**Background**

Pump pads, compressor bases and machine foundations often have to be milled flat where they stand, because they can't be taken to a workshop. A site-service contractor needs a portable gantry milling machine that a crew can set up over or beside such a face, use for a few days and move on.

**Goals**

- Powered travel of at least 1,350 mm lengthwise and 1,150 mm crosswise.
- Depth adjustment of at least 200 mm, readable to 0.2 mm. The cutter must reach 30 mm below the surface that the machine stands on.
- Feeds up to 700 mm/min lengthwise and 600 mm/min crosswise.
- 50 N m at the cutter, and speeds up to 470 rpm.
- A horizontal cutting load of 2.5 kN in either direction, with the finished face flat within 0.2 mm over the whole travel.
- An emergency stop within the operator's reach at the cutter.

**Constraints**

- The crews own 100 mm face mills on DIN 2080 size 40 arbors; the machine must take them.
- Complete machine, without its control cabinet: at most 1,200 kg, within 3.0 x 3.0 m in plan at every position.
- Supply: 400 V three-phase, at most 3.7 kW.
- It is held down with M16 anchors, on surfaces up to 3 mm out of level between corners.
- Site air from 0 to 40 °C, with chips, coolant and concrete dust. The site crew fences off the work area.
- Twelve machines a year, at a works cost of about EUR 40,000 each.
- The maker is a small machine-building shop. Its milling machine takes work up to 1 m long; faces on longer work can only be ground. Twelve a year pay for simple fixtures, but not for patterns or dies.

# The design

**What the cut asks for**

The 2.5 kN load acts at the cutter's face, up to 45 mm below the floor line. The bridge's axis is 525 mm above it, so the bridge sees 2.5 x 0.57 = 1.43 kN m of twist. A 970 kg machine on steel has about 9.5 x 0.15 = 1.4 kN of grip, so it must be anchored.

**Beams that stay straight in the sun**

Each bed is 1,880 mm long, and the bridge beam 2,180. Solid steel beds of 200 x 130 would weigh 384 kg each, nearly two thirds of the mass limit between them. Aluminium beams are lighter, but over 20 K they grow 11 x 10⁻⁶ x 1,880 x 20 = 0.4 mm more than the steel rails on them, and bow. Cast beams need patterns.

I weld boxes from S235: a bent 5 mm trough, 6 mm sides, and bars under the rails. The sheet parts are cut by laser. After welding, the beams are stress relieved and then ground, because they don't fit the mill. Ground seats carry 0.5 mm of stock. One trough wall stands 3 mm above the seat as a shoulder for the master rail; the other rail is lined up by its guide blocks.

**Pushing the bridge at both ends**

With a screw on one bed only, a cut at the far end of the bridge acts 1,655 mm from it. That is 4.1 kN m of yaw on guide blocks 110 mm apart: a couple of 38 kN. Two synchronised motors avoid this, but need encoders and a dearer control.

I use one motor and two 32 x 5 ball screws, joined by 1:1 bevel boxes and a 25 mm shaft 1,618 mm long. The far screw then takes at most 2.5 x 1,655/1,990 = 2.1 kN, or 1.8 N m. This winds the shaft by 0.001 rad, under 0.001 mm of feed. The shaft's coupling hubs clamp at any angle, which squares the bridge.

Each saddle rides on four size 30 blocks. The far screw's 2.1 kN, with 320 mm between cutter face and screw, loads each block by about 3 kN.

**Feed drives**

A 0.25 kW motor at 1,400 rpm gives 1.7 N m. Through a 10:1 worm box at 0.8 efficiency that is 13.6 N m and 140 rpm, so X feeds at 700 mm/min. Y has a 12:1 box, 16 N m, and reaches 600 mm/min at 52 Hz.

The cut needs only 2,500 x 0.005/(2π x 0.9) = 2.2 N m. The inverters cap the screws at 10 N m, which is still 11 kN of thrust and takes at most 0.18 kW from the X motor and 0.16 kW from the Y motor. With a 28 mm root, the longest loaded length of bed screw buckles at about 38 kN. The motors are still larger than the cut needs; a yet smaller size is an open saving.

Two angular-contact bearings fix each screw at one end. The tail bearing floats with 2 mm of room, against 0.5 mm of growth over 20 K. A rigid sleeve between screw and gearbox would make one shaft held in too many bearings, and every misalignment would bend it. A 35 N m jaw coupling takes up the offset and plugs together blind. Screws and worms of these ratios run backward, so each feed motor has a spring brake.

**A bridge that doesn't twist**

Left open at the back, the bridge would have almost no torsional stiffness: about 50,000 mm⁴. A bent 6 mm back closes a cell of some 39,000 mm², with 4 x 39,000² x 6/950 = 38 million mm⁴. I estimate 0.2 mrad of twist under load, which is 0.11 mm at the cutter along the cut and about 0.06 mm in depth. The back's upper face slopes so that chips slide off.

**Depth by hand**

Depth is set once a pass. A third powered feed would add a motor, brake and cable for little use, so the cost aim decides for a handwheel.

The slide is a dovetail: steel base, cast iron slider and bronze gib. Its 660 mm base fits the mill, and a lever clamps it for the cut. The Tr20 x 4 screw has a lead angle of 4°, so it locks itself. Lifting the 84 kg head takes about 824 x 9 x 0.23 = 1.7 N m at the screw, 0.9 N m at the wheel after the 2:1 bevel box, before gib friction. For higher work the base bolts on 80 or 160 mm further up.

**Spindle**

A 2.2 kW motor through 3.5:1 would give 50 N m only up to 409 rpm, and about 44 N m at 470 rpm. Both together take 2.46 kW at the cutter, so I use a 3 kW motor of the same frame size, which its inverter holds to 2.55 kW. Beside it, feed motors of 0.37 kW at full load would bring the draw to (2.55 + 0.74)/0.8 = 4.1 kW; that is why they have 0.25 kW and a lower cap.

The motor stands over the spindle and leaves no way for a drawbar, so a quick-change locknut at the nose holds the arbor.

Two 7010 bearings sit near the nose, with a floating 6008 above. Under 2.5 kN at the cutter face, the pair carries 6.3 kN and the 6008 3.8 kN, against a rating of about 17 kN. The spindle is 16MnCr5, turned, case hardened and ground.

**Standing on a rough floor**

A welded frame of 200 x 100 tube keeps the beds 1,990 mm apart. Four levelling plates stand on M16 jack screws, 5 mm above their sole plates, and side screws push the beds into line.

**The other pieces**

Saddles, uprights, carriage and end blocks are milled from 6061 plate: short enough for the mill, and a third of steel's weight. Nut housings are C45, because they meet the stops. Rails, screws, gearmotors, bevel boxes and couplings are bought.

**Cables**

Four screened cables plug into a box on the left bed. Two energy chains of 90 mm bend radius lead to bridge and carriage. Inductive switches stop each feed 5 mm before it meets the buffers on its steel stops.

**Assembly and service**

The frame is anchored first. Then come beds, saddles, uprights, the bridge with its carriage, cross drive with its guard, feed motors, slide and head. Each bed's nut flange is tightened with the saddle at the rear stop, where the short free end of the screw would otherwise force it. A feed gearmotor unbolts and pulls off its coupling without disturbing the screw.

**Check against the brief**

- Travel: met, 1,500 x 1,310 mm between the switches.
- Depth: met, 250 mm, to 45 mm below the floor line; the dial reads 0.1 mm.
- Feeds: met, 700 and 600 mm/min.
- Spindle: speed met, 470 rpm at 58 Hz. 50 N m at that speed isn't shown: the 2.55 kW cap leaves 0.09 kW for losses in gearbox, bearings and seal. They have to be measured, and the cap raised if they are greater.
- Flatness under 2.5 kN: to be tested. I expect 0.06 mm from bridge twist; sag of beds and bridge, tilt of the saddles on their guide blocks, slide play and levelling come on top, and have to be added up before release.
- Stop: met, one button on the carriage and one on the left bed.
- Arbor and cutter: met, the nose has the 44.45 mm, 7:24 taper of DIN 2080 size 40, and carries a 100 mm mill.
- Plan size: met, 2.69 m from the frame's front to the bevel boxes, and 2.70 m from the Y gearbox to the right sole plates.
- Mass: estimated at 970 kg, perhaps 1,060 once the steelwork is weighed; to be confirmed.
- Power: the inverters allow 2.55 + 0.18 + 0.16 = 2.89 kW at the shafts, about 3.6 kW drawn at 0.8 efficiency, with only 0.1 kW of reserve. The 24 V supply can take all of that (24 x 4 = 96 W), so the feed caps, over four times what the cut needs, must come down; to be measured.
- Anchors and levelling: met, six holes for M16 in the frame, and 5 mm of room for 3 mm.
- Heat and dirt: steel beams, drained troughs, seals and wipers serve this; to be tested on site. The screws lie open to chips and dust until they get covers. Over 20 K the aluminium carriage grows 11 x 10⁻⁶ x 242 x 20 = 0.05 mm more than its rail pitch; what this adds to the guide blocks' preload has to be worked out.
- Cost: not costed; parts and shop hours have to be added up against the EUR 40,000. Welded beams, one X motor, hand depth and bought drives serve it.

A weak spot stays open: the anchors lie under the beds, so the beds come off to reach them, at every set-up. Either the anchor holes move to lugs beside the beds, or the contractor agrees to this; that has to be settled before release.

**Guards and lifting eyes**

The fence doesn't protect the operator at the handwheel, who stands inside it. The cross shaft and its couplings therefore turn between two halves of folded 2 mm steel, which leave gaps of 5 mm at the bevel boxes. Two M10 screws hold each half to the beds' tail blocks, and the upper half comes off alone to reach the clamping hubs.

Screws and cutter still run open: there the need is missed. The cutter needs a sprung guard; its stroke, and its room beside the work down to 45 mm below the floor line, have to be worked out. The screws need folding covers; how they are guided has to be worked out, and folded they may take up at most the spare 150 mm of travel lengthwise and 160 mm crosswise.

An eye that has to be moved can be left behind, and that makes a crooked lift. Each bed and the bridge therefore have two lifting eyes of their own, on top of their end blocks. The bridge's forward threads would swing it onto its back, so its eyes have threads that face up, 48 mm behind the rail seats. There I estimate the centre of mass of the bridge with its carriage; how level it hangs is to be tested. Two more eyes, on the left bed's side and the left upright, can be moved for other lifts.

The model that follows has neither the cutter's guard nor the screws' covers yet, and both hold up its release.

design.py (build123d, millimetres) builds the pieces and their assembly, and ends with product, the parts list, where each made piece names the folder of its shop programs. Its other words: bodies: what moves as one, the first standing still; joins: how the copies of a body hold; joints: a tree, each at 0 in the pose drawn; holds_by: the pair that keeps a setting, or hand, or load; stops: copies that meet at the end of a range; couples: gears, screws, belts and cables; cables: drawn only; order: each copy with the way it comes from, and how far; show: about six seconds of the product at work; stands: false if it is held, hung or bolted down; mounted: what a wall, door or bench holds; yearly: how many are made in a year; spec: the ratings, loads, sizes and flows of such a product; drives: what moves each axis; tools: tool points with their payload. Part 1 of 5:

FILE: design.py
"""Portable gantry milling machine: two beds, a bridge and a hand-fed milling head.

The machine's X runs along the beds (y here), its Y along the bridge (x here).
Beds and bridge are one kind of feed module. In a module's own frame the screw lies on the y axis,
the rails stand on z = 0, and the drive is at the -y end.
"""

import math
from collections import defaultdict
from functools import cache
from typing import NamedTuple

from build123d import *


# ---------------------------------------------------------------- sizes

# Layout
SPAN = 1990
BED_Z = 275
BRIDGE_Y, BRIDGE_Z = 390, 525
SADDLE_Y, SADDLE_NUT_Y = 525, 15
HEAD_X = 20
X_RANGE = (-1205, 305)  # the stops keep the head 8 clear of the X gearmotor, at every Y and Z; the limit switches leave 1,500
Y_RANGE = (-680, 640)  # keeps the slide clear of the sole plates
Z_RANGE = (-250, 0)  # takes the cutter 45 below the frame's underside
LEAD = 5
Z_LEAD = 4

# Fits
PLAY, PILOT_PLAY = 0.03, 0.06  # a side
DOWEL_GRIP, DOWEL_PLAY, KEY_GRIP, BUSH_GRIP = 0.03, 0.02, 0.03, 0.04
SEAT_GRIP = 0.015  # bearing seats m5
SEAL_GRIP, SEAL_PRESS = 0.5, 0.3  # a lip on its shaft, a rim in its bore
NIP = 0.7  # a cap that clamps outer rings stands off its own seat


class Module(NamedTuple):
    length: float
    width: float
    height: float
    block_top: float
    rail_pitch: float
    rail_holes: int
    drain_pitch: float
    drains: int
    travel: tuple
    master: int  # the side of the rail that lies against a shoulder; the limit switches are on the other


BED = Module(1880, 200, 130, 110, 80, 24, 134, 13, tuple(SADDLE_Y + SADDLE_NUT_Y + end for end in X_RANGE), 1)
BRIDGE = Module(2180, 270, 110, 105, 136, 16, 136, 15, tuple(HEAD_X + end for end in Y_RANGE), -1)

# Frame under the machine
TUBE_W, TUBE_H, TUBE_R = 200, 100, 12
TUBE_WALL = 6
FRAME_W, FRAME_L, FRAME_Y = 2000, 2330, -265
ANCHOR_PITCH, ANCHOR_ACCESS_D = 650, 40  # six M16 bolts hold the frame to the work, before the beds go on

# Levelling sets
FOOT_Y = 665
SOLE_W, SOLE_L, SOLE_T, SOLE_R = 430, 340, 15, 12
LEVEL_W, LEVEL_L, LEVEL_T, LEVEL_R = 340, 300, 25, 5
LEVEL_GAP = BED_Z - BED.height - LEVEL_T - SOLE_T - TUBE_H
HOLD_X, HOLD_Y, JACK_Y = 140, 100, 130
HOLD_D = 20  # the bed can be pushed 2 each way
JACK_PAD_D, JACK_PAD_T = 28, 5
BED_BOLT_Y = 110
POST_X, POST_Y = 194, 130
POST_W, POST_L, POST_H, POST_R = 34, 46, 36, 4
POST_BOLT_Y = 14

# Beams: boxes welded from steel, which grows with heat as the rails do
TROUGH_DEPTH, TROUGH_R, DRAIN_D = 40, 10, 48
SKIM = 0.5  # ground off a welded beam wherever it seats
TROUGH_T, PLATE_T, BAR_T, END_T = 5, 6, 12 - SKIM, 15
END_PROUD, WELD_CORNER, END_CLEAR = 1, 4, 8
LIP_W, LIP_H = TROUGH_T - SKIM, 3  # one wall of the trough stands up as the master rail's shoulder
RAIL_FLOAT = 1  # the follower rail is lined up by its guide blocks, and tightened last
FLOOR_T, WINDOW_D, SEAT_MARGIN = 12, 80, 5
BACK_L, BACK_DEPTH, BACK_LAP, BACK_KNEE, BACK_SLOPE, BACK_R = 1530, 100, 30, 2, 50, 8  # the bridge's torsion box
PAD_T, RIB_APART, WEEP_D, WEEP_Y = END_T - SKIM, 408, 30, (-640, 0, 480)
UPPER_BOLT_IN, UPPER_BOLT_Z, LOWER_BOLT_IN = 42, -54, 20
DOWEL_IN, DOWEL_Z = 16, -45
SIDE_HOLE_Y, SIDE_HOLE_Z = (-858, 0), (-45, -89)
STOP_W, STOP_L, BUFFER_AT, BUFFER_D, BUFFER_L, BUFFER_PROUD = 25, 40, 14.5, 14, 15, 3
SWITCH_Z, SWITCH_GAP, SWITCH_L, SWITCH_LEAD, SWITCH_HOLE_D, SWITCH_NUT_T = -25, 1.2, 60, 5, 14, 4

# Size 30 profile rail, with flanged blocks under the carriage and slim ones under the saddles
RAIL_W, RAIL_H, RAIL_SINK = 28, 26, 12
GUIDE_W, GUIDE_L, GUIDE_STEEL_L, GUIDE_H, GUIDE_FLANGE = 90, 97, 70, 42, 16
GUIDE_HOLE_X, GUIDE_HOLE_Y = 36, 26
SLIM_W, SLIM_HOLE = 60, 20

# Ball screw 32 x 5 with a nut to DIN 69051
SCREW_D, JOURNAL_D, STUB_D, STUB_L = 32, 25, 20, 37
STUB_SHOULDER = 1  # out from the end block's face
NUT_D, NUT_L, NUT_FLANGE_D, NUT_FLANGE_T, NUT_FLATS, NUT_CIRCLE = 50, 48, 80, 12, 62, 65
NUT_FLOAT = 0.25  # a side: a bed's nut is lined up by its screw at the rear stop, and its flange screws are tightened there
HOUSING_W, HOUSING_L, HOUSING_UNDER = 96, 70, 33
HOUSING_BOLT_X, HOUSING_BOLT_Y, HOUSING_DOWEL_X, HOUSING_DOWEL_L = 35, 18, 26, 40
EAR_Z, EAR_GAP = -12, 6  # the ears meet the stops and work the switches

# End blocks, measured in from the outer face
BLOCK_T, BLOCK_CORNER = 80, 26
POCKET, POCKET_R, POCKET_DEPTH = 85, 12, 25
FACE_CIRCLE, CAP_BOLT = 175, 31
SIDE_EYE_Z, SIDE_EYE_TILT, SIDE_EYE_SWIVEL = 60, -20, -40
BRIDGE_EYE_Z = -48  # over the centre of mass of the bridge with its carriage
BEARING_D, BEARING_W, FLOAT_W, FLOAT_GAP = 62, 15, 17, 2
SEAL_D, SEAL_W, BLOCK_BORE = 52, 7, 48
CAP_T, CAP_BORE, BEARING_Y = 12, 40, 29
CAP_SPIGOT = BEARING_Y - POCKET_DEPTH + NIP
SHOULDER_Y = BEARING_Y + 2 * BEARING_W
LOCKNUT_T = 12
SPACER_L = BEARING_Y - LOCKNUT_T
SEAL_SLEEVE_L, SEAL_SLEEVE_BORE = 66, JOURNAL_D + 0.03
SEAL_LAND_D, SEAL_LAND_L = SEAL_SLEEVE_BORE + 0.03, 20  # ground to IT6 with the bearing seat: the tail's sleeve is pressed on here, the head's is clamped by the locknut

# Feed drives
ADAPTER_D, ADAPTER_T, PILOT_L = 200, 15, 4
X_ADAPTER_L, X_BARREL_D, X_BARREL_BORE = 105, 150, 120
Y_ADAPTER_L, Y_NECK_D, Y_FLANGE_D = 90, 85, 140
ADAPTER_BORE = 60
GEAR_FLANGE_D, GEAR_FLANGE_T, GEAR_SPIGOT_D, GEAR_SPIGOT_L, GEAR_CIRCLE = 200, 10, 130, 3.5, 165  # flange FF165
GEAR_INNER_CIRCLE = 110
GEAR_Y0, GEAR_Y1, GEAR_X0, GEAR_X1, GEAR_Z0, GEAR_Z1 = -48, -194, -76, 90, -82, 88
WORM_Y, WORM_Z = (GEAR_Y0 + GEAR_Y1) / 2, 70
WORM_R, HOLLOW_D = 13, 60
HOLLOW_Y0, HOLLOW_Y1 = -6, GEAR_Y1 - 9  # the hollow shaft's ends
FEED_COWL_D, FEED_COWL_X, FEED_END_X = 172, 375, 558
X_RATIO, Y_RATIO = 10, 12
FEED_COUPLING_D, FEED_HUB_L, FEED_JAW_L = 55, 30, 18  # jaw coupling size 24: it takes up the offset between gearbox and screw
FEED_SPIDER_D, SPIDER_BORE = 34, 27
FEED_COUPLING_ROOM = 0.5  # end room, so that the coupling puts no thrust on the bearings
DRIVE_SHAFT_D, DRIVE_SHAFT_OUT, DRIVE_KEY_L = 35, 23, 70
KEY_L = 28
DRIVE_STUB_L, DRIVE_COLLAR_D, DRIVE_END_PLAY = 35, 42, 0.3
DRIVE_CLIP_T, DRIVE_GROOVE_D, DRIVE_GROOVE_W = 1.5, 33, 1.6  # circlip DIN 471
X_BOX, Y_BOX = (232, 412, 104, 180), (234, 402, 108, 162)  # terminal box: from, to, width, top above the motor's axis
FEED_STATOR = (200, 350, 62, 35)  # from, to, outer and inner radius

# Cross drive
BEVEL_PLATE_W, BEVEL_PLATE_H, BEVEL_PLATE_T = 180, 115, 12
BEVEL_FRONT, BEVEL_SIDE, BEVEL_REAR, BEVEL_FLANGE, BEVEL_SPIGOT_D = 60, 110, 68, 86, 50
CROSS_Y = BED.length / 2 + BLOCK_T + BEVEL_PLATE_T + BEVEL_FRONT
CROSS_D, COUPLING_D, HUB_L, JAW_L, COUPLING_X = 25, 78, 45, 24, 117
CROSS_L = SPAN - 2 * (COUPLING_X + HUB_L + JAW_L)
BEVEL_R = 26
HUB_CLAMP_X, HUB_CLAMP_Z, HUB_CLAMP_SEAT = 24, 12, 12
GUARD_T, GUARD_Y, GUARD_Z, GUARD_GAP, GUARD_LAP, GUARD_END = 2, 48, 60, 1, 10, 55  # inside sizes from the shaft's axis; the guard laps over the bevel boxes' flanges

# Saddles and uprights, about the middle of the saddle
SADDLE_W, SADDLE_L, SADDLE_T, SADDLE_GUIDE_Y, SADDLE_LIP = 280, 208, 35, 55, 5
SADDLE_TOP = GUIDE_H + SADDLE_T
STEP_Y = BRIDGE_Y + BRIDGE.height - SADDLE_Y
STEP_Z = BRIDGE_Z - BRIDGE.width / 2 - BED_Z
STEP_BOLT_X, STEP_BOLT_Z = (30, 125), 96
UPRIGHT_W, UPRIGHT_T, UPRIGHT_IN = 350, 30, 35
UPRIGHT_TOP = STEP_Z + BRIDGE.width
BRIDGE_BOLT_OUT, BRIDGE_DOWEL_OUT = (-185, -110, 30), -147
BACK_EYE_Z = 305
GUSSET_X, GUSSET_T, GUSSET_TOP_L = 70, 30, 20
TOE_L, TOE_H, GUSSET_BOLT_Z = 34, 30, (170, 300)
GUSSET_Y = STEP_Y + UPRIGHT_T
TOE_BOLT_Y = SADDLE_L / 2 - 12
LOCK_W, LOCK_L, LOCK_BOLT_Y, LOCK_Z = 22, 54, 16, 21
LOCK_X, LOCK_TOP = (SADDLE_W - LOCK_W) / 2, GUIDE_H - SADDLE_LIP
LOCK_UNDER = 8
LEVER_STUD = 50

# Carriage, about the ball nut
CARRIAGE_L, CARRIAGE_H, CARRIAGE_T = 440, 380, 23
CARRIAGE_LIP = (CARRIAGE_H - BRIDGE.width + RAIL_W - GUIDE_W) / 2  # the guide blocks lie against the lips
CARRIAGE_FACE = GUIDE_H + CARRIAGE_T
CARRIAGE_GUIDE_Y = 115
GAUGE_HOLE_X, GAUGE_HOLE_Y, Y_LOCK_Y = 27, 195, 172
ARM_Y, ARM_W, ARM_T, ARM_REACH, ARM_DROP, ARM_BOLT_Z = -185, 50, 6, 286, 263, (18, 42)
ARM_BEND_R, ARM_FRONT, ARM_CLIP_X, ARM_CLIP_Z, ARM_LUG_L, ARM_LUG_H = 8, 62, 150, -120, 110, 60
LIP_CLIP_Y, LIP_CLIP_Z = -70, 38
STATION_X, STATION_Y, STATION_W, STATION_H, STATION_EAR = -105, -160, 70, 50, 44  # stop button beside the slide

# Vertical slide: x across, y is the height above the floor, z runs forward from the carriage
BASE_W, BASE_Y0, BASE_Y1, BASE_FLANGE = 206, 60, 720, 30
DOVE_W, DOVE_H, DOVE_ANGLE, DOVE_LAND = 124, 20, 60, 1
DOVE_TOP = BASE_FLANGE + DOVE_H
DOVE_SLOPE = 1 / math.tan(math.radians(DOVE_ANGLE))
CHANNEL_W, CHANNEL_Z, Z_SCREW_Z, Z_SCREW_D = 50, 13, 33, 20
BASE_BOLT_X, BASE_BOLT_Y = 81, range(110, 700, 80)  # for higher work the base is bolted one or two holes up
BASE_KEY_X, BASE_KEY_APART, BASE_KEY_L, BASE_KEYWAY = -50, 260, 63, 3.3
SLIDER_W, SLIDER_Y0, SLIDER_Y1, SLIDER_FACE = 200, 305, 575, 70
SLIDER_FLOOR = DOVE_TOP + 0.5
GIB_T, GIB_SCREW_Y, GIB_LOCK_Y, GIB_SCREW_Z, GIB_TIP_X = 8, (330, 440, 550), 480, 40, -60
OILER_Y, OILER_D, OILER_L, OILER_GRIP = 410, 8, 9, 0.025
Z_NUT_W, Z_NUT_L, Z_NUT_Y, Z_NUT_BOLT_X, Z_NUT_BOLT_Y = 40, 60, 530, 14, 20
Z_STOP_X, Z_STOP_HEAD = 17, 13
BRACKET_W, BRACKET_H, BRACKET_DEPTH, BRACKET_BOLT_X, BRACKET_BOLT_Z = 124, 29, 70, 50, 18
THRUST_D, THRUST_BORE, THRUST_W, THRUST_WEB, BUSH_D, BUSH_L = 28, 15, 9, 12, 19, 10  # the bush, to ISO 2795, stays clear of both thrust bearings
THRUST_Y, THRUST_NUT_T = BASE_Y1 + 2 * THRUST_W + THRUST_WEB, 8
CRANK_Y, CRANK_RATIO, CRANK_BOX, CRANK_BORE, CRANK_KEY_L = 840, 2, 62, 12, 20  # bevel box beside the handwheel
CRANK_FOOT_W, CRANK_FOOT_L, CRANK_FOOT_T, CRANK_BOLT_X, CRANK_BOLT_Z = 90, 66, 8, 37, 26
WHEEL_D, WHEEL_X, WHEEL_BORE, WHEEL_HUB_D, WHEEL_HUB_L = 200, -102, 14, 36, 30
HANDLE_R, HANDLE_D, HANDLE_L = 85, 25, 80
DIAL_D, DIAL_H, DIAL_BORE, DIAL_TICKS, TICK_DEPTH = 60, 12, 8, 40, 0.3
DIAL_Y = CRANK_Y + CRANK_BOX / 2 + 3
POINTER_W, POINTER_T, POINTER_BOLT_X, POINTER_H = 54, 1.5, 20, 24

# Spindle, about its axis and up from the nose
SPINDLE_Y, NOSE_Z = 157, 290
HEAD_W, HEAD_DEPTH, HEAD_CORNER, HEAD_Z0, HEAD_Z1 = 200, 196, 58, 32, 295
HEAD_BOLT_X, HEAD_BOLT_Z, HEAD_GRIP, HEAD_DOWEL_Z = 80, (55, 207), 103, 131
PRY_L, PRY_W, PRY_DEPTH = 44, 8, 5
NOSE_D, NOSE_L, NOSE_THREAD_D, NOSE_THREAD_L, NOSE_RELIEF = 88, 40, 85, 16, 4  # quick-change nose
TAPER_D, SHANK_D, SHANK_L, SHANK_BORE = 44.45, 25.3, 93.4, 26  # DIN 2080, size 40, taper 7:24
FLANGE_D, FLANGE_GAP, FLANGE_T, FLANGE_SLOT_W, FLANGE_SLOT_X = 63, 1.6, 10, 16.1, 22.5  # DIN 2080, size 40
PIN_HOLE_D, PIN_HOLE_Z = 8, 26  # a pin spanner holds the spindle
DRIVE_KEY_W, DRIVE_KEY_H, NOSE_KEY_L, DRIVE_KEY_X, SLOT_R = 15.9, 16, 15, 31, 0.5
COLLAR_D, NOSE_SEAL_D, NOSE_SEAL_W = 60, 72, 8
MAIN_BORE, MAIN_D, MAIN_W, MAIN_Z, MAIN_GAP = 50, 80, 16, 54, 12
MAIN_TOP = MAIN_Z + 2 * MAIN_W + MAIN_GAP
MAIN_NUT_T, WAIST_D, WAIST_BORE = 14, 46, 74
TOP_BORE, TOP_D, TOP_W, TOP_Z = 40, 68, 15, 175
TAIL_D, TAIL_Z, TAIL_L = 25, 194, 35
NOSE_CAP_D, NOSE_CAP_Z, NOSE_CAP_CIRCLE = 130, 48, 112
HEAD_FLANGE_D, HEAD_FLANGE_T, HEAD_SPIGOT_D, HEAD_CIRCLE = 160, 10, 110, 130  # flange FF130
MOTOR_AHEAD, MOTOR_COWL_D, MOTOR_COWL_Z, MOTOR_TOP = 42, 232, 450, 580
SPINDLE_RATIO = 3.5
ARBOR_T, ARBOR_D, ARBOR_FLATS, PILOT_D, CUTTER_D, CUTTER_H = 35, 58, 50, 32, 100, 50
SPINDLE_COUPLING_D, SPINDLE_JAW_L = 65, 20
ARBOR_PILOT_L = 24
CUTTER_SEAT = 28
SPINDLE_STATOR = (270, 420, 86, 48)
TERMINALS = (112, 205, -MOTOR_AHEAD - 78, -MOTOR_AHEAD + 78, 205, 375)  # terminal box: from and to in x, y and z

# Lifting eyes
EYE_W, EYE_H, EYE_WIRE, EYE_PIVOT = 94, 98, 17, 14

# Wiring
MOTOR_CABLE_D, SPINDLE_CABLE_D, CONTROL_CABLE_D, STOP_CABLE_D, SWITCH_CABLE_D = 10, 11, 8, 6, 4
POWER_PLUG, CONTROL_PLUG, SWITCH_PLUG, SOCKET_L, PLUG_GRIP = 23, 17, 12, 20, 8  # round connectors M23, M17 and M12
BOX_W, BOX_H, BOX_EAR_X, BOX_EAR_OUT, GLAND_L, ENTRY_L, ENTRY_UP = 72, 45, -26, 10, 22, 14, 24
BASE_BOX_L, BASE_BOX_Y, BASE_BOX_Z, STOP_BUTTON_Y, SOCKET_Y, SIGNAL_SOCKET_Y = 220, -180, -86, 78, (-80, -44, -8), 28
BRIDGE_BOX_L, BRIDGE_BOX_Y, BRIDGE_BOX_Z = 150, -400, -158
CLIP_OFF, CLIP_UP, SADDLE_CLIP_Z = 16, 10, 87
BED_CLIPS = ((-820, -64), (-450, -64), (200, -41), (600, -41))  # along the beam, and from the rail seat
BRIDGE_CLIPS = ((-750, -65), (-100, -41), (400, -41))
BED_EARTH, BRIDGE_EARTH, LUG_T, LUG_L = (-390, -98), (-225, -143), 1, 20

# Energy chains, and the trays that they roll in
CHAIN_D, CHAIN_R, CHAIN_SPARE = 30, 90, 15
CHAIN_END_W, CHAIN_END_L, CHAIN_EAR, CHAIN_EAR_T, CHAIN_BOLT_Y = 36, 50, 31, 5, 16
X_CHAIN_Y, X_CHAIN_Z = 16, 88  # its moving end, on the saddle
TRAY_W, TRAY_FRONT, TRAY_T, TRAY_LEAD = 80, 25, 1.5, 40
BED_TRAY_L, BED_TRAY_BACK, BRIDGE_TRAY_L, BRIDGE_TRAY_BACK = 850, 40, 760, 165

# Metric screws: pitch, clearance hole, counterbore, head, key
METRIC = {4: (0.7, 4.5, 8, 7, 3), 5: (0.8, 5.5, 10, 8.5, 4), 6: (1, 6.6, 11, 10, 5), 8: (1.25, 9, 15, 13, 6), 10: (1.5, 11, 18, 16, 8), 12: (1.75, 13.5, 20, 18, 10), 16: (2, 18, 26, 24, 14)}
HEXAGON = {6: (10, 4), 8: (13, 5.3), 10: (16, 6.4), 16: (24, 10)}

# ---------------------------------------------------------------- features

PX, NX, PY, NY, PZ, NZ = (1, 0, 0), (-1, 0, 0), (0, 1, 0), (0, -1, 0), (0, 0, 1), (0, 0, -1)
BOTH = (-1, 1)
CUT = Mode.SUBTRACT
STANDING, HANGING = (Align.CENTER, Align.CENTER, Align.MIN), (Align.CENTER, Align.CENTER, Align.MAX)


class Holes(NamedTuple):
    """Like holes: their mouths, the way into the metal, and their sizes. A sink without a depth is a countersink."""

    at: list
    way: tuple
    d: float
    depth: float
    through: bool = False
    thread: float = 0
    thread_depth: float = 0
    pitch: float = 0
    sink: float = 0
    sink_depth: float = 0
    reamed: bool = False

    def mouths(self, depth=0):
        """A frame in each hole at that depth, with z pointing out."""
        return [Location(Plane(Vector(p) + Vector(self.way) * depth, z_dir=-Vector(self.way))) for p in self.at]

    def seats(self):
        return self.mouths(self.sink_depth)

    def threads(self):
        return [thread(False, self.thread, self.pitch, p, tuple(Vector(p) + Vector(self.way) * self.thread_depth)) for p in self.at]


def thread(male, d, pitch, start, end):
    return {"male": male, "d": d, "pitch": pitch, "from": list(start), "to": list(end)}


def tapped(at, way, size, depth, through=False, pitch=0, drilled=0):
    pitch = pitch or METRIC[size][0]
    return Holes(at, way, round(size - pitch + 0.01, 1), drilled or (depth if through else depth + round(3 * pitch)), through, size, depth, pitch)


def clear(at, way, size, depth, sunk=0):
    return Holes(at, way, METRIC[size][1], depth, True, sink=METRIC[size][2] if sunk else 0, sink_depth=sunk)


def countersunk(at, way, size, depth):
    return Holes(at, way, METRIC[size][1], depth, True, sink=round(2.24 * size, 2))


def dowelled(at, way, size, depth, fit):
    return Holes(at, way, round(size + fit, 2), depth, sink=size + 1, reamed=True)


def slotted(at, along, size, depth):
    """A dowel's seat that locates one way only: its middle, direction, length, width and depth."""
    return at, along, size + 2, size + DOWEL_PLAY, depth


def drill(*patterns):
    for h in patterns:
        with Locations(*h.mouths()):
            Cylinder(h.d / 2, h.depth, align=HANGING, mode=CUT)
            if h.thread:
                Cylinder(h.thread / 2, h.thread_depth, align=HANGING, mode=CUT)
            if h.sink_depth:
                Cylinder(h.sink / 2, h.sink_depth, align=HANGING, mode=CUT)
            elif h.sink:
                Cone(h.d / 2 - 0.5, h.sink / 2, (h.sink - h.d) / 2 + 0.5, align=HANGING, mode=CUT)


def circle_of(d, angles):
    return [(d / 2 * math.cos(math.radians(a)), d / 2 * math.sin(math.radians(a))) for a in angles]


def corners_of(u, v):
    return [(-u, -v), (u, -v), (u, v), (-u, v)]


DIAGONALS, SIX = (45, 135, 225, 315), range(30, 360, 60)


def outline(corners, plane=Plane.XY):
    """A sketch through corners (u, v), or (u, v, radius) where one is round."""
    with BuildSketch(plane) as sketch:
        Polygon(*[c[:2] for c in corners], align=None)
        for radius in {c[2] for c in corners if len(c) > 2}:
            spots = [Vector(c[:2]) for c in corners if c[2:] == (radius,)]
            fillet([v for v in sketch.vertices() if any((Vector(v) - s).length < 1e-6 for s in spots)], radius)
    return sketch.sketch


def along_y(corners, y0, y1, mode=Mode.ADD):
    """A section of (x, z) corners, extruded from y0 to y1."""
    extrude(outline(corners, Plane.XZ.offset(-y0)), y1 - y0, dir=PY, mode=mode)


def turned(profile, axis=Axis.Z, mode=Mode.ADD):
    """A profile of (radius, length) corners, revolved about an axis."""
    out = Plane(axis.position, z_dir=axis.direction).x_dir
    revolve(outline(profile, Plane(axis.position, x_dir=out, z_dir=out.cross(axis.direction))), axis, mode=mode)


def slab(x0, x1, y0, y1, z0, z1, radius=0, about=Axis.Z, mode=Mode.ADD):
    """A box between these faces; a radius rounds its edges along one axis."""
    box = Solid.make_box(abs(x1 - x0), abs(y1 - y0), abs(z1 - z0), Plane((min(x0, x1), min(y0, y1), min(z0, z1))))
    add(box.fillet(radius, box.edges().filter_by(about)) if radius else box, mode=mode)


def rod(d, start, way, length, mode=Mode.ADD):
    with Locations(Location(Plane(start, z_dir=way))):
        Cylinder(d / 2, length, align=STANDING, mode=mode)


def hexagon(flats, plane, length, mode=Mode.ADD):
    extrude(outline(circle_of(flats / math.cos(math.radians(30)), range(0, 360, 60)), plane), length, dir=plane.z_dir, mode=mode)


def keyseat(plane, length, width, depth):
    """A round-ended seat along the plane's x, sunk from the plane."""
    with BuildSketch(plane) as sketch:
        SlotOverall(length, width)
    extrude(sketch.sketch, depth, dir=-plane.z_dir, mode=CUT)


def dowel_slot(slot, out):
    keyseat(Plane(slot[0], x_dir=slot[1], z_dir=out), *slot[2:])


def ring(bore, outside, z0, z1, edge=0.5):
    """The profile of a ring with all four edges chamfered."""
    a, b, c = bore / 2, outside / 2, edge
    return [(a + c, z0), (b - c, z0), (b, z0 + c), (b, z1 - c), (b - c, z1), (a + c, z1), (a, z1 - c), (a, z0 + c)]


# ---------------------------------------------------------------- frame and levelling sets


ANCHORS = [k * ANCHOR_PITCH for k in (-1, 0, 1)]
FRAME_SIDE_HOLES = [clear([(x, 0, -TUBE_H / 2) for x in ANCHORS], PZ, 16, TUBE_WALL), Holes([(x, 0, TUBE_H / 2) for x in ANCHORS], NZ, ANCHOR_ACCESS_D, TUBE_WALL, True)]
FRAME_END_HOLES = [Holes([(0, 0, -TUBE_H / 2)], PZ, 6, TUBE_WALL, True)]  # vent for welding


def frame_tube(length, holes):
    with BuildPart() as tube:
        with BuildSketch(Plane.YZ):
            RectangleRounded(TUBE_W, TUBE_H, TUBE_R)
            RectangleRounded(TUBE_W - 2 * TUBE_WALL, TUBE_H - 2 * TUBE_WALL, TUBE_R - TUBE_WALL, mode=CUT)
        extrude(amount=length / 2 + TUBE_W, both=True)
        for end in BOTH:
            split(bisect_by=Plane((end * length / 2, 0, 0), z_dir=(end, 1, 0)), keep=Keep.BOTTOM)
        drill(*holes)
    return tube.part


@cache
def make_frame_side():
    return frame_tube(FRAME_L, FRAME_SIDE_HOLES)


@cache
def make_frame_end():
    return frame_tube(FRAME_W, FRAME_END_HOLES)


SOLE_HOLD = tapped([(x, y, SOLE_T) for x, y in corners_of(HOLD_X, HOLD_Y)], NZ, 16, SOLE_T, True)
SOLE_POST = countersunk([(x, y + s * POST_BOLT_Y, 0) for x, y in corners_of(POST_X, POST_Y) for s in BOTH], PZ, 8, SOLE_T)
SOLE_PADS = Holes([(x, y, SOLE_T) for x, y in corners_of(HOLD_X, JACK_Y)], NZ, JACK_PAD_D + 0.5, JACK_PAD_T)


@cache
def make_sole_plate():
    with BuildPart() as plate:
        with BuildSketch():
            RectangleRounded(SOLE_W, SOLE_L, SOLE_R)
        extrude(amount=SOLE_T)
        drill(SOLE_HOLD, SOLE_POST, SOLE_PADS)
    return plate.part


@cache
def make_jack_pad():
    with BuildPart() as pad:
        rod(JACK_PAD_D, (0, 0, 0), PZ, JACK_PAD_T)
    return pad.part


POST_FIX = tapped([(0, s * POST_BOLT_Y, 0) for s in BOTH], PZ, 8, 18)
POST_PUSH = tapped([(POST_W / 2, 0, POST_H / 2)], NX, 10, POST_W, True)


@cache
def make_push_post():
    with BuildPart() as post:
        with BuildSketch():
            RectangleRounded(POST_W, POST_L, POST_R)
        extrude(amount=POST_H)
        drill(POST_FIX, POST_PUSH)
    return post.part


LEVEL_HOLD = Holes([(x, y, LEVEL_T) for x, y in corners_of(HOLD_X, HOLD_Y)], NZ, HOLD_D, LEVEL_T, True)
LEVEL_JACK = tapped([(x, y, LEVEL_T) for x, y in corners_of(HOLD_X, JACK_Y)], NZ, 16, LEVEL_T, True)
LEVEL_BED = clear([(x, y, 0) for x, y in corners_of(BED.width / 2 - LOWER_BOLT_IN, BED_BOLT_Y)], PZ, 12, LEVEL_T, 13)


@cache
def make_levelling_plate():
    with BuildPart() as plate:
        with BuildSketch():
            RectangleRounded(LEVEL_W, LEVEL_L, LEVEL_R)
        extrude(amount=LEVEL_T)
        drill(LEVEL_HOLD, LEVEL_JACK, LEVEL_BED)
    return plate.part


# ---------------------------------------------------------------- feed modules


def rail_x(m):
    return (m.width - RAIL_W) / 2


def spaced(pitch, count):
    return [(k - (count - 1) / 2) * pitch for k in range(count)]


def trough_x(m):
    return m.width / 2 - RAIL_W - LIP_W


def run(m):
    """Half the length of a beam's long pieces; its end plates stand out beyond them."""
    return m.length / 2 - END_PROUD


def end_bolts(m):
    return [(s * (m.width / 2 - inset), z) for s in BOTH for inset, z in ((UPPER_BOLT_IN, UPPER_BOLT_Z), (LOWER_BOLT_IN, LOWER_BOLT_IN - m.height))]


def switch_y(m):
    return [y + s * (HOUSING_L / 2 - SWITCH_LEAD) for s, y in zip(BOTH, m.travel)]


def trough_outside(m, top):
    x, z, r = trough_x(m) + TROUGH_T, -TROUGH_DEPTH - TROUGH_T, TROUGH_R + TROUGH_T
    return [(x, top), (x, z, r), (-x, z, r), (-x, top)]


def drain_holes(m):
    return Holes([(0, y, -TROUGH_DEPTH) for y in spaced(m.drain_pitch, m.drains)], NZ, DRAIN_D, TROUGH_T, True)


def sensing_holes(m):
    return Holes([(-m.master * (trough_x(m) + TROUGH_T), y, SWITCH_Z) for y in switch_y(m)], (m.master, 0, 0), SWITCH_HOLE_D, TROUGH_T + 1, True)


def trough_line(m):
    """The outside of the trough, from the top of its left wall."""
    x, tops = trough_x(m) + TROUGH_T, [LIP_H if side == m.master else -SKIM for side in BOTH]
    return [(-x, tops[0]), *trough_outside(m, 0)[2:0:-1], (x, tops[1])]


def beam(m):
    """The bent trough that the rest of a beam is welded to."""
    x, outside = trough_x(m), trough_line(m)
    with BuildPart() as trough:
        along_y(outside + [(x, outside[-1][1]), (x, -TROUGH_DEPTH, TROUGH_R), (-x, -TROUGH_DEPTH, TROUGH_R), (-x, outside[0][1])], -run(m), run(m))
        slab(m.master * (x + LIP_W), m.master * m.width, -run(m), run(m), 0, LIP_H, mode=CUT)
        drill(drain_holes(m), sensing_holes(m))
    return trough.part


@cache
def make_bed_beam():
    return beam(BED)


@cache
def make_bridge_beam():
    return beam(BRIDGE)


def bar_holes(m):
    return tapped([(rail_x(m), y, 0) for y in spaced(m.rail_pitch, m.rail_holes)], NZ, 8, BAR_T, True)


def rail_bar(m):
    x = trough_x(m) + TROUGH_T
    with BuildPart() as bar:
        slab(x, x + RAIL_W, -run(m), run(m), -BAR_T, 0)
        drill(bar_holes(m))
    return bar.part


@cache
def make_bed_rail_bar():
    return rail_bar(BED)


@cache
def make_bridge_rail_bar():
    return rail_bar(BRIDGE)


def flank_x(m, side):
    """The outside of a side plate. The bridge's stand proud, and the lower one is ground where it rests on the saddles."""
    return side * (m.width / 2 + (SKIM if m is BRIDGE else 0))


END_FACE = END_T - SKIM


def end_plate_shape(m):
    x, top, bottom = flank_x(m, 1) - PLATE_T, -BAR_T - END_CLEAR, WELD_CORNER / 2 - m.height
    return [(-x, top), (-x, bottom), (x, bottom), (x, top), *trough_outside(m, top)]


def end_plate_holes(m):
    return {
        "bolts": tapped([(x, y, END_FACE) for x, y in end_bolts(m)], NZ, 10, END_FACE, True),
        "dowels": dowelled([(s * (m.width / 2 - DOWEL_IN), DOWEL_Z, END_FACE) for s in BOTH], NZ, 8, END_FACE, -DOWEL_GRIP)._replace(through=True),
    }


def end_plate(m):
    with BuildPart() as plate:
        extrude(outline(end_plate_shape(m)), END_FACE, dir=PZ)
        drill(*end_plate_holes(m).values())
    return plate.part


@cache
def make_bed_end_plate():
    return end_plate(BED)


@cache
def make_bridge_end_plate():
    return end_plate(BRIDGE)


# Each chain's fixed end lies opposite the middle of its moving end's travel.
X_CHAIN_FIXED = SADDLE_Y + X_CHAIN_Y + sum(X_RANGE) / 2
Y_CHAIN_FIXED = HEAD_X + ARM_Y + ARM_LUG_L - CHAIN_END_L / 2 + sum(Y_RANGE) / 2
BED_TRAY_Z = X_CHAIN_Z - 2 * CHAIN_R - CHAIN_END_W / 2 - TRAY_T
BRIDGE_TRAY_X = ARM_DROP - CARRIAGE_H / 2 + 2 * CHAIN_R + TRAY_T


def tray_bolts(length, back):
    """Along a tray from its chain's fixed end, and up from its underside."""
    return [((length - 2 * TRAY_LEAD) * k / 2, back - 9) for k in range(3)]


def box_ears(length):
    return [s * (length / 2 + BOX_EAR_OUT) for s in BOTH]


def side_plate_holes(m, side):
    through = lambda spots, size, **fine: tapped([(flank_x(m, side), y, z) for y, z in spots], (-side, 0, 0), size, PLATE_T, True, **fine)
    if side == m.master:
        return {"spare": through([(y, z) for y in SIDE_HOLE_Y for z in SIDE_HOLE_Z], 8)} if m is BED else {}
    holes = {"switches": through([(y, SWITCH_Z) for y in switch_y(m)], 12, pitch=1), "clips": through(BED_CLIPS if m is BED else BRIDGE_CLIPS, 6)}
    if m is BED:
        holes["box"] = through([(BASE_BOX_Y + y, BASE_BOX_Z + BOX_EAR_X) for y in box_ears(BASE_BOX_L)], 6)
        holes["tray"] = through([(X_CHAIN_FIXED + y, BED_TRAY_Z + z) for y, z in tray_bolts(BED_TRAY_L, BED_TRAY_BACK)], 6)
        holes["earth"] = through([BED_EARTH], 6)
    return holes


STEP_SEATS = [(s * SPAN / 2 - SADDLE_W / 2 - SEAT_MARGIN, s * SPAN / 2 + SADDLE_W / 2 + SEAT_MARGIN) for s in BOTH]


def side_plate(m, side):
    face = flank_x(m, side)
    with BuildPart() as plate:
        slab(face - side * PLATE_T, face, -run(m), run(m), WELD_CORNER - m.height, -BAR_T)
        if face > m.width / 2:
            for y0, y1 in STEP_SEATS:
                slab(m.width / 2, face, y0, y1, -m.height, 0, mode=CUT)
        drill(*side_plate_holes(m, side).values())
    return plate.part


@cache
def make_bed_left_plate():
    return side_plate(BED, -1)


@cache
def make_bed_right_plate():
    return side_plate(BED, 1)


@cache
def make_bridge_top_plate():
    return side_plate(BRIDGE, -1)


@cache
def make_bridge_lower_plate():
    return side_plate(BRIDGE, 1)


FLOOR_Z = -BED.height - SKIM
FLOOR_SHAPE = corners_of(BED.width / 2 - PLATE_T, BED.length / 2 - END_FACE)
FLOOR_WINDOWS = Holes([(x, y, FLOOR_Z + FLOOR_T) for x, y, _ in drain_holes(BED).at], NZ, WINDOW_D, FLOOR_T, True)
FLOOR_FEET = tapped([(x, s * FOOT_Y + y, -BED.height) for s in BOTH for x, y, _ in LEVEL_BED.at], PZ, 12, FLOOR_T - SKIM, True)
FOOT_SEATS = [(s * FOOT_Y - LEVEL_L / 2 - SEAT_MARGIN, s * FOOT_Y + LEVEL_L / 2 + SEAT_MARGIN) for s in BOTH]


@cache
def make_bed_floor():
    with BuildPart() as floor:
        extrude(outline(FLOOR_SHAPE, Plane.XY.offset(FLOOR_Z)), FLOOR_T, dir=PZ)
        for y0, y1 in FOOT_SEATS:
            slab(-BED.width, BED.width, y0, y1, FLOOR_Z, -BED.height, mode=CUT)
        drill(FLOOR_WINDOWS, FLOOR_FEET)
    return floor.part


# The bridge's back laps inside the side plates, and slopes so that chips slide off it.
BACK_X, BACK_Z = flank_x(BRIDGE, 1) - PLATE_T, -BRIDGE.height - BACK_DEPTH
KNEE_Z, LAP_Z = -BRIDGE.height - BACK_KNEE, BACK_LAP - BRIDGE.height
RIDGE_X = (KNEE_Z - BACK_Z) * math.tan(math.radians(BACK_SLOPE)) - BACK_X
RIB_Y = spaced(RIB_APART, 2) + spaced(BACK_L - PLATE_T, 2)
BACK_BOX = tapped([(BACK_X, BRIDGE_BOX_Y + y, BRIDGE_BOX_Z + BOX_EAR_X) for y in box_ears(BRIDGE_BOX_L)], NX, 6, PLATE_T, True)
BACK_EARTH = tapped([(BACK_X, *BRIDGE_EARTH)], NX, 6, PLATE_T, True)
BACK_TRAY = tapped([(BRIDGE_TRAY_X - z, Y_CHAIN_FIXED + y, BACK_Z) for y, z in tray_bolts(BRIDGE_TRAY_L, BRIDGE_TRAY_BACK)], PZ, 6, PLATE_T, True)
BACK_WEEPS = Holes([(BACK_X, y, BRIDGE_BOX_Z) for y in WEEP_Y], NX, WEEP_D, PLATE_T, True)  # let chips and coolant out


def back_line(inset, top):
    """The corners of the back's outside, or of a face so far inside it."""
    x, z, r = BACK_X - inset, BACK_Z + inset, BACK_R + PLATE_T - inset
    mitre = lambda angle: inset * math.tan(math.radians(angle / 2))
    return [(-x, top), (-x, KNEE_Z + mitre(BACK_SLOPE), r), (RIDGE_X + mitre(90 - BACK_SLOPE), z, r), (x, z, r), (x, top)]


@cache
def make_bridge_back():
    with BuildPart() as back:
        along_y(back_line(0, LAP_Z) + back_line(PLATE_T, LAP_Z)[::-1], -BACK_L / 2, BACK_L / 2)
        drill(BACK_BOX, BACK_EARTH, BACK_TRAY, BACK_WEEPS)
    return back.part


RIB_TOP = -BAR_T - END_CLEAR
RIB_SHAPE = [(-BACK_X, RIB_TOP), (-BACK_X, LAP_Z), *back_line(PLATE_T, LAP_Z), (BACK_X, LAP_Z), (BACK_X, RIB_TOP), *trough_outside(BRIDGE, RIB_TOP)]


@cache
def make_bridge_rib():
    with BuildPart() as rib:
        extrude(outline(RIB_SHAPE), PLATE_T, dir=PZ)
    return rib.part


# A pad seats on an upright; y runs outward from the middle of the bed, and z into the bridge.
PAD_SHAPE = [(-BACK_X, (BACK_L - SPAN) / 2), (BACK_X, (BACK_L - SPAN) / 2), (BACK_X, (BRIDGE.length - SPAN) / 2 - END_FACE), (-BACK_X, (BRIDGE.length - SPAN) / 2 - END_FACE)]
PAD_BOLTS = tapped([(s * (BRIDGE.width / 2 - LOWER_BOLT_IN), out, 0) for out in BRIDGE_BOLT_OUT for s in BOTH], PZ, 12, PAD_T, True)
PAD_DOWEL = dowelled([(0, BRIDGE_DOWEL_OUT, 0)], PZ, 10, PAD_T, -DOWEL_GRIP)._replace(through=True)


@cache
def make_bridge_pad():
    with BuildPart() as pad:
        extrude(outline(PAD_SHAPE), PAD_T, dir=PZ)
        drill(PAD_BOLTS, PAD_DOWEL)
    return pad.part


# A stop block is welded into a corner of the trough. Its buffer gives way, and the steel then takes the feed's thrust.
STOP_SHAPE = [(TROUGH_R, 0), (STOP_W, 0), (STOP_W, STOP_W), (0, STOP_W), (0, TROUGH_R)]
STOP_POCKET = Holes([(BUFFER_AT, BUFFER_AT, 0)], NZ, BUFFER_D, BUFFER_L - BUFFER_PROUD)


@cache
def make_stop_block():
    with BuildPart() as block:
        extrude(outline(STOP_SHAPE), STOP_L, dir=NZ)
        drill(STOP_POCKET)
    return block.part


def rail_section(play=0):
    top, waist = RAIL_W / 2 + play, RAIL_W / 2 - 4 + play
    half = [(top, 0), (top, 7), (waist, 10), (waist, 14 - play), (top, 18 - play), (top, RAIL_H - 2 + play), (top - 2, RAIL_H + play)]
    return half + [(-x, z) for x, z in reversed(half)]


def rail_holes(m):
    return Holes([(0, y, RAIL_H) for y in spaced(m.rail_pitch, m.rail_holes)], NZ, 9, RAIL_H, True, sink=14, sink_depth=RAIL_SINK)


def rail(m):
    with BuildPart() as part:
        along_y(rail_section(), 1 - m.length / 2, m.length / 2 - 1)
        drill(rail_holes(m))
    return part.part


@cache
def make_bed_rail():
    return rail(BED)


@cache
def make_bridge_rail():
    return rail(BRIDGE)


GUIDE_TAPPED = tapped([(x, y, GUIDE_H) for x, y in corners_of(SLIM_HOLE, SLIM_HOLE)], NZ, 8, 12)
GUIDE_CLEAR = clear([(x, y, GUIDE_H - GUIDE_FLANGE) for x, y in corners_of(GUIDE_HOLE_X, GUIDE_HOLE_Y)], PZ, 8, GUIDE_FLANGE)


def guide_block(width, holes, nipple):
    with BuildPart() as block:
        slab(-width / 2, width / 2, -GUIDE_STEEL_L / 2, GUIDE_STEEL_L / 2, GUIDE_H - GUIDE_FLANGE, GUIDE_H)
        slab(-29, 29, -GUIDE_STEEL_L / 2, GUIDE_STEEL_L / 2, 6, GUIDE_H)
        slab(-28, 28, 2 - GUIDE_L / 2, GUIDE_L / 2 - 2, 6, GUIDE_H - 2, 3, Axis.Y)  # ball returns
        slab(-26, 26, -GUIDE_L / 2, GUIDE_L / 2, 6, GUIDE_H - 4)  # wipers
        rod(7, *nipple, 7)  # grease nipple
        along_y(rail_section(PLAY), -GUIDE_L, GUIDE_L, CUT)
        drill(holes)
    return block.part


@cache
def make_saddle_guide_block():
    return guide_block(SLIM_W, GUIDE_TAPPED, ((28, GUIDE_STEEL_L / 2 + 6, 30), PX))


@cache
def make_carriage_guide_block():
    return guide_block(GUIDE_W, GUIDE_CLEAR, ((0, GUIDE_L / 2, 33), PY))


STUB_KEY_Y = -(STUB_L + STUB_SHOULDER) / 2
STUB_KEYWAY = STUB_D / 2 + 2.8  # DIN 6885

def ball_screw(m):
    # The ball track runs out at both ends, onto journals under its root; it is drawn at its outside diameter
    face, r, j, s = m.length / 2 + BLOCK_T, SCREW_D / 2, JOURNAL_D / 2, STUB_D / 2
    clip = SHOULDER_Y - FLOAT_GAP - FLOAT_W
    land, land_y = SEAL_LAND_D / 2, clip + FLOAT_W + SEAL_SLEEVE_L - SEAL_LAND_L
    end = [(0, -STUB_L), (s - 1, -STUB_L), (s, 1 - STUB_L), (s, -STUB_SHOULDER), (j - 1, -STUB_SHOULDER), (j, 1 - STUB_SHOULDER)]
    shoulder = lambda seat, y: [(seat, y + SEAL_SLEEVE_L), (r - 0.5, y + SEAL_SLEEVE_L), (r, y + SEAL_SLEEVE_L + 1)]
    head = end + shoulder(j, SHOULDER_Y)
    tail = end + [(j, clip - 1.3), (j - 0.55, clip - 1.3), (j - 0.55, clip), (j + SEAT_GRIP / 2, clip), (j + SEAT_GRIP / 2, clip + FLOAT_W), (j, clip + FLOAT_W)]
    tail += [(j, land_y - 1), (land, land_y)] + shoulder(land, clip + FLOAT_W)
    with BuildPart() as screw:
        turned([(radius, y - face) for radius, y in head] + [(radius, face - y) for radius, y in reversed(tail)], Axis.Y)
        for side in BOTH:
            keyseat(Plane((0, side * (face - STUB_KEY_Y), s), x_dir=PY, z_dir=PZ), KEY_L, 6 - KEY_GRIP, 3.5)
        rod(6, (0, -face - STUB_L, 0), PY, 8, CUT)
        rod(6, (0, face + STUB_L, 0), NY, 8, CUT)
    return screw.part


@cache
def make_bed_ball_screw():
    return ball_screw(BED)


@cache
def make_bridge_ball_screw():
    return ball_screw(BRIDGE)


NUT_BOLTS = circle_of(NUT_CIRCLE, (-45, 0, 45, 135, 180, 225))
NUT_FLANGE_HOLES = clear([(x, -HOUSING_L / 2 - NUT_FLANGE_T, z) for x, z in NUT_BOLTS], PY, 8, NUT_FLANGE_T)


@cache
def make_ball_nut():
    face, bore = -HOUSING_L / 2, SCREW_D / 2 + PLAY
    with BuildPart() as nut:
        turned([(bore, face - NUT_FLANGE_T), (NUT_FLANGE_D / 2, face - NUT_FLANGE_T), (NUT_FLANGE_D / 2, face), (NUT_D / 2 - 0.01, face), (NUT_D / 2 - 0.01, face + NUT_L - 1), (NUT_D / 2 - 1, face + NUT_L), (bore, face + NUT_L)], Axis.Y)
        slab(-NUT_FLANGE_D, NUT_FLANGE_D, -HOUSING_L, HOUSING_L, -NUT_FLATS / 2, NUT_FLATS / 2, mode=Mode.INTERSECT)
        drill(NUT_FLANGE_HOLES)
    return nut.part


HOUSING_NUT = tapped([(x, -HOUSING_L / 2, z) for x, z in NUT_BOLTS], PY, 8, 16)
HOUSING_BOLTS = corners_of(HOUSING_BOLT_X, HOUSING_BOLT_Y)
HOUSING_TOP = tapped([(x, y, GUIDE_H) for x, y in HOUSING_BOLTS], NZ, 10, 21)
HOUSING_DOWELS = dowelled([(s * HOUSING_DOWEL_X, 0, GUIDE_H) for s in BOTH], NZ, 10, HOUSING_DOWEL_L / 2 + 1, -DOWEL_GRIP)


def thrust_slots(y, depth):
    """Seats for a nut housing's dowels: they take the thrust, and let the housing line up with its screw."""
    return [slotted((x, y, z), PX, 10, depth) for x, _, z in HOUSING_DOWELS.at]


def housing_shape(m):
    ear = trough_x(m) - EAR_GAP
    half = [(ear, -HOUSING_UNDER, 2), (ear, EAR_Z, 2), (HOUSING_W / 2, EAR_Z, 11), (HOUSING_W / 2, GUIDE_H)]
    return half + [(-x, *rest) for x, *rest in reversed(half)]


def nut_seat_d(m):
    return NUT_D + 2 * NUT_FLOAT if m is BED else NUT_D


def nut_housing(m):
    r, end = nut_seat_d(m) / 2, HOUSING_L / 2
    with BuildPart() as housing:
        along_y(housing_shape(m), -end, end)
        turned([(0, -end), (r + 0.8, -end), (r, 0.8 - end), (r, end), (0, end)], Axis.Y, CUT)
        drill(HOUSING_NUT, HOUSING_TOP, HOUSING_DOWELS)
    return housing.part


@cache
def make_nut_housing():
    return nut_housing(BED)


@cache
def make_bridge_nut_housing():
    return nut_housing(BRIDGE)


def block_shape(m):
    side, c = m.width / 2, BLOCK_CORNER
    return [(-side, -m.height), (side, -m.height), (side, m.block_top - c), (side - c, m.block_top), (c - side, m.block_top), (-side, m.block_top - c)]


FACE_BOLTS = circle_of(FACE_CIRCLE, SIX)
CAP_BOLTS = corners_of(CAP_BOLT, CAP_BOLT)
POCKET_SHAPE = [(x, z, POCKET_R) for x, z in corners_of(POCKET / 2, POCKET / 2)]
# One block fits both ends of the bridge, which hangs by the upper thread of each.
BRIDGE_EYES = {s: tapped([(s * BRIDGE.width / 2, BLOCK_T / 2, BRIDGE_EYE_Z)], (-s, 0, 0), 12, 24) for s in BOTH}


def block_holes(m, side_eye=False):
    holes = {
        "bolts": clear([(x, 0, z) for x, z in end_bolts(m)], PY, 10, BLOCK_T, POCKET_DEPTH),
        "face": tapped([(x, 0, z) for x, z in FACE_BOLTS], PY, 10, 23),
        "cap": tapped([(x, POCKET_DEPTH, z) for x, z in CAP_BOLTS], PY, 8, 21, True, drilled=BLOCK_T - POCKET_DEPTH),
        "dowel": dowelled([(DOWEL_IN - m.width / 2, BLOCK_T, DOWEL_Z)], NY, 8, 14, DOWEL_PLAY),
        "top eye": tapped([(0, BLOCK_T / 2, m.block_top)], NZ, 12, 24),
    }
    if m is BRIDGE:
        holes |= {f"bridge eye {s}": eye for s, eye in BRIDGE_EYES.items()}
    if side_eye:
        holes["side eye"] = tapped([(-m.width / 2, BLOCK_T / 2, SIDE_EYE_Z)], PX, 12, 24)
    return holes


def block_slot(m):
    return slotted((m.width / 2 - DOWEL_IN, BLOCK_T, DOWEL_Z), PX, 8, 14)


def end_block(m, side_eye=False):
    seat, bore, seal = BEARING_D / 2, BLOCK_BORE / 2, SEAL_D / 2
    with BuildPart() as block:
        along_y(block_shape(m), 0, BLOCK_T)
        along_y(POCKET_SHAPE, 0, POCKET_DEPTH, CUT)
        turned([(0, POCKET_DEPTH), (seat + 0.8, POCKET_DEPTH), (seat, POCKET_DEPTH + 0.8), (seat, SHOULDER_Y), (bore, SHOULDER_Y), (bore, BLOCK_T - SEAL_W), (seal, BLOCK_T - SEAL_W), (seal, BLOCK_T - 0.8), (seal + 0.8, BLOCK_T), (0, BLOCK_T)], Axis.Y, CUT)
        drill(*block_holes(m, side_eye).values())
        dowel_slot(block_slot(m), PY)
    return block.part


@cache
def make_bed_head_block():
    return end_block(BED, side_eye=True)


@cache
def make_bed_tail_block():
    return end_block(BED)


@cache
def make_bridge_end_block():
    return end_block(BRIDGE)


CAP_SHAPE = [(x, y, POCKET_R) for x, y in corners_of(POCKET / 2 - 0.5, POCKET / 2 - 0.5)]
CAP_HOLES = clear([(x, y, -CAP_T) for x, y in CAP_BOLTS], PZ, 8, CAP_T)
CAP_SPIGOT_D = BEARING_D - 0.04


@cache
def make_bearing_cap():
    r, seal = CAP_SPIGOT_D / 2, SEAL_D / 2
    with BuildPart() as cap:
        extrude(outline(CAP_SHAPE), CAP_T, dir=NZ)
        turned([(0, 0), (r, 0), (r, CAP_SPIGOT - 0.5), (r - 0.5, CAP_SPIGOT), (0, CAP_SPIGOT)])
        turned([(0, -CAP_T), (CAP_BORE / 2, -CAP_T), (CAP_BORE / 2, -SEAL_W), (seal, -SEAL_W), (seal, CAP_SPIGOT - 0.5), (seal + 0.5, CAP_SPIGOT), (0, CAP_SPIGOT)], mode=CUT)
        drill(CAP_HOLES)
    return cap.part


SEAL_SPACER = ring(JOURNAL_D + 0.03, SCREW_D, 0, SPACER_L)


@cache
def make_seal_spacer():
    with BuildPart() as spacer:
        turned(SEAL_SPACER)
    return spacer.part


SEAL_SLEEVE = ring(SEAL_SLEEVE_BORE, SCREW_D, 0, SEAL_SLEEVE_L)


@cache
def make_seal_sleeve():
    with BuildPart() as sleeve:
        turned(SEAL_SLEEVE)
    return sleeve.part


@cache
def make_stop_buffer():
    r, depth = BUFFER_D / 2, STOP_POCKET.depth
    with BuildPart() as buffer:
        turned([(0, -depth), (r - 0.5, -depth), (r + 0.2, 1 - depth), (r + 0.2, -depth / 2), (r - 2, BUFFER_PROUD), (0, BUFFER_PROUD)])
    return buffer.part


def keyed_room(mouth, d):
    """The room for a plug's insert behind a socket's mouth, with its key. Contacts are left out"""
    with BuildSketch(mouth) as sketch:
        Circle(d / 2 - 2)
        with Locations((d / 2 - 2, 0)):
            Rectangle(3, 2, mode=CUT)
    extrude(sketch.sketch, PLUG_GRIP + 0.5, dir=-mouth.z_dir, mode=CUT)


def socket(mouth, d):
    """A flanged round socket; the plane is its mouth, with the key on x."""
    wall = mouth.offset(-SOCKET_L)
    extrude(outline([(u, v, 3) for u, v in corners_of(d / 2 + 2, d / 2 + 2)], wall), 3, dir=mouth.z_dir)
    rod(d, wall.origin, mouth.z_dir, SOCKET_L)
    keyed_room(mouth, d)


def socket_thread(mouth, d):
    return thread(True, d, 1, tuple(mouth.origin), tuple(mouth.offset(-PLUG_GRIP - 2).origin))


SWITCH_MOUTH = Plane((0, 0, -SWITCH_L), x_dir=PX, z_dir=NZ)
SWITCH_THREAD_L = SWITCH_L - PLUG_GRIP - 6


@cache
def make_limit_switch():
    with BuildPart() as switch:
        turned([(0, 0), (5.2, 0), (5.2, -1), (6, -1), (6, -SWITCH_THREAD_L), (5, -SWITCH_THREAD_L), (5, -SWITCH_THREAD_L - 4), (6, -SWITCH_THREAD_L - 4), (6, -SWITCH_L), (0, -SWITCH_L)])
        keyed_room(SWITCH_MOUTH, SWITCH_PLUG)
    return switch.part


@cache
def make_switch_nut():
    with BuildPart() as nut:
        hexagon(17, Plane.XY, SWITCH_NUT_T)
        rod(12, (0, 0, 0), PZ, SWITCH_NUT_T, CUT)
    return nut.part


# ---------------------------------------------------------------- feed drives

ADAPTER_HOLES = clear([(x, y, ADAPTER_T) for x, y in FACE_BOLTS], NZ, 10, ADAPTER_T)
X_ADAPTER_ACCESS = Holes([(x, y, X_ADAPTER_L) for x, y in FACE_BOLTS], NZ, 17, ADAPTER_T, True)
X_ADAPTER_GEAR = tapped([(x, y, X_ADAPTER_L) for x, y in circle_of(GEAR_CIRCLE, DIAGONALS)], NZ, 10, ADAPTER_T, True)
Y_ADAPTER_GEAR = clear([(x, y, Y_ADAPTER_L) for x, y in circle_of(GEAR_INNER_CIRCLE, DIAGONALS)], NZ, 8, ADAPTER_T)


def adapter_profile(length, neck, flange, bore):
    """Outside and inside of a drive adapter, both from the block toward the gearbox."""
    pilot, r, f, recess = POCKET / 2 - PILOT_PLAY, ADAPTER_D / 2, flange / 2, GEAR_SPIGOT_D / 2 + 0.02
    outside = [(pilot - 0.8, -PILOT_L), (pilot, 0.8 - PILOT_L), (pilot, 0), (r - 1, 0), (r, 1), (r, ADAPTER_T - 2), (r - 2, ADAPTER_T), (neck / 2, ADAPTER_T), (neck / 2, length - ADAPTER_T), (f - 1, length - ADAPTER_T), (f, length - ADAPTER_T + 1), (f, length - 1), (f - 1, length)]
    step = [(bore / 2, ADAPTER_T)] if bore > ADAPTER_BORE else []
    inside = [(ADAPTER_BORE / 2, -PILOT_L), *([(ADAPTER_BORE / 2, ADAPTER_T)] if step else []), *step, (bore / 2, length - GEAR_SPIGOT_L), (recess, length - GEAR_SPIGOT_L), (recess, length - 0.5), (recess + 0.5, length)]
    return outside, inside


X_ADAPTER = adapter_profile(X_ADAPTER_L, X_BARREL_D, ADAPTER_D, X_BARREL_BORE)
Y_ADAPTER = adapter_profile(Y_ADAPTER_L, Y_NECK_D, Y_FLANGE_D, ADAPTER_BORE)


@cache
def make_x_adapter():
    with BuildPart() as adapter:
        turned(X_ADAPTER[0] + X_ADAPTER[1][::-1])
        drill(ADAPTER_HOLES, X_ADAPTER_ACCESS, X_ADAPTER_GEAR)
    return adapter.part


@cache
def make_y_adapter():
    with BuildPart() as adapter:
        turned(Y_ADAPTER[0] + Y_ADAPTER[1][::-1])
        drill(ADAPTER_HOLES, Y_ADAPTER_GEAR)
    return adapter.part


# Out from the end block's face: each coupling hub stops on its shaft's shoulder.
DRIVE_SHOULDER = STUB_SHOULDER + 2 * FEED_HUB_L + FEED_JAW_L + FEED_COUPLING_ROOM
DRIVE_START = DRIVE_SHOULDER - DRIVE_STUB_L


class DriveShaft(NamedTuple):
    """Sizes from the stub's end. Collar and circlip hold the shaft in the gearbox's hollow shaft, which alone carries it."""

    collar: float
    groove: float
    length: float
    profile: list
    seats: list  # shaft, middle, length, width, depth: DIN 6885
    centre: Holes


def drive_shaft_sizes(adapter_length):
    flange, s, r, c = adapter_length - DRIVE_START, STUB_D / 2, DRIVE_SHAFT_D / 2, DRIVE_COLLAR_D / 2
    collar, seat_end = flange - HOLLOW_Y0, flange - HOLLOW_Y1
    groove, length = seat_end + DRIVE_END_PLAY + DRIVE_CLIP_T - DRIVE_GROOVE_W, seat_end + DRIVE_SHAFT_OUT
    stub = [(s - 1, 0), (s - 0.01, 1), (s - 0.01, DRIVE_STUB_L), (c - 1, DRIVE_STUB_L), (c, DRIVE_STUB_L + 1)]
    seat = [(c, collar - 0.5), (c - 0.5, collar), (r - 0.01, collar), (r - 0.01, length - 2), (r - 2, length)]
    seats = [(STUB_D, DRIVE_STUB_L / 2 - 1, KEY_L, 6 - KEY_GRIP, 3.5), (DRIVE_SHAFT_D, flange - WORM_Y, DRIVE_KEY_L, 10 - KEY_GRIP, 5)]
    return DriveShaft(collar, groove, length, stub + seat, seats, Holes([(0, 0, length)], NZ, 3, 5, sink=7))


X_DRIVE_SHAFT, Y_DRIVE_SHAFT = drive_shaft_sizes(X_ADAPTER_L), drive_shaft_sizes(Y_ADAPTER_L)


def drive_shaft(sizes):
    with BuildPart() as shaft:
        turned([(0, 0), *sizes.profile, (0, sizes.length)])
        turned([(d / 2, sizes.groove + z) for d, z in ((DRIVE_GROOVE_D, 0), (DRIVE_COLLAR_D, 0), (DRIVE_COLLAR_D, DRIVE_GROOVE_W), (DRIVE_GROOVE_D, DRIVE_GROOVE_W))], mode=CUT)
        for d, middle, length, width, depth in sizes.seats:
            keyseat(Plane((d / 2, 0, middle), x_dir=PZ, z_dir=PX), length, width, depth)
        drill(sizes.centre)
    return shaft.part
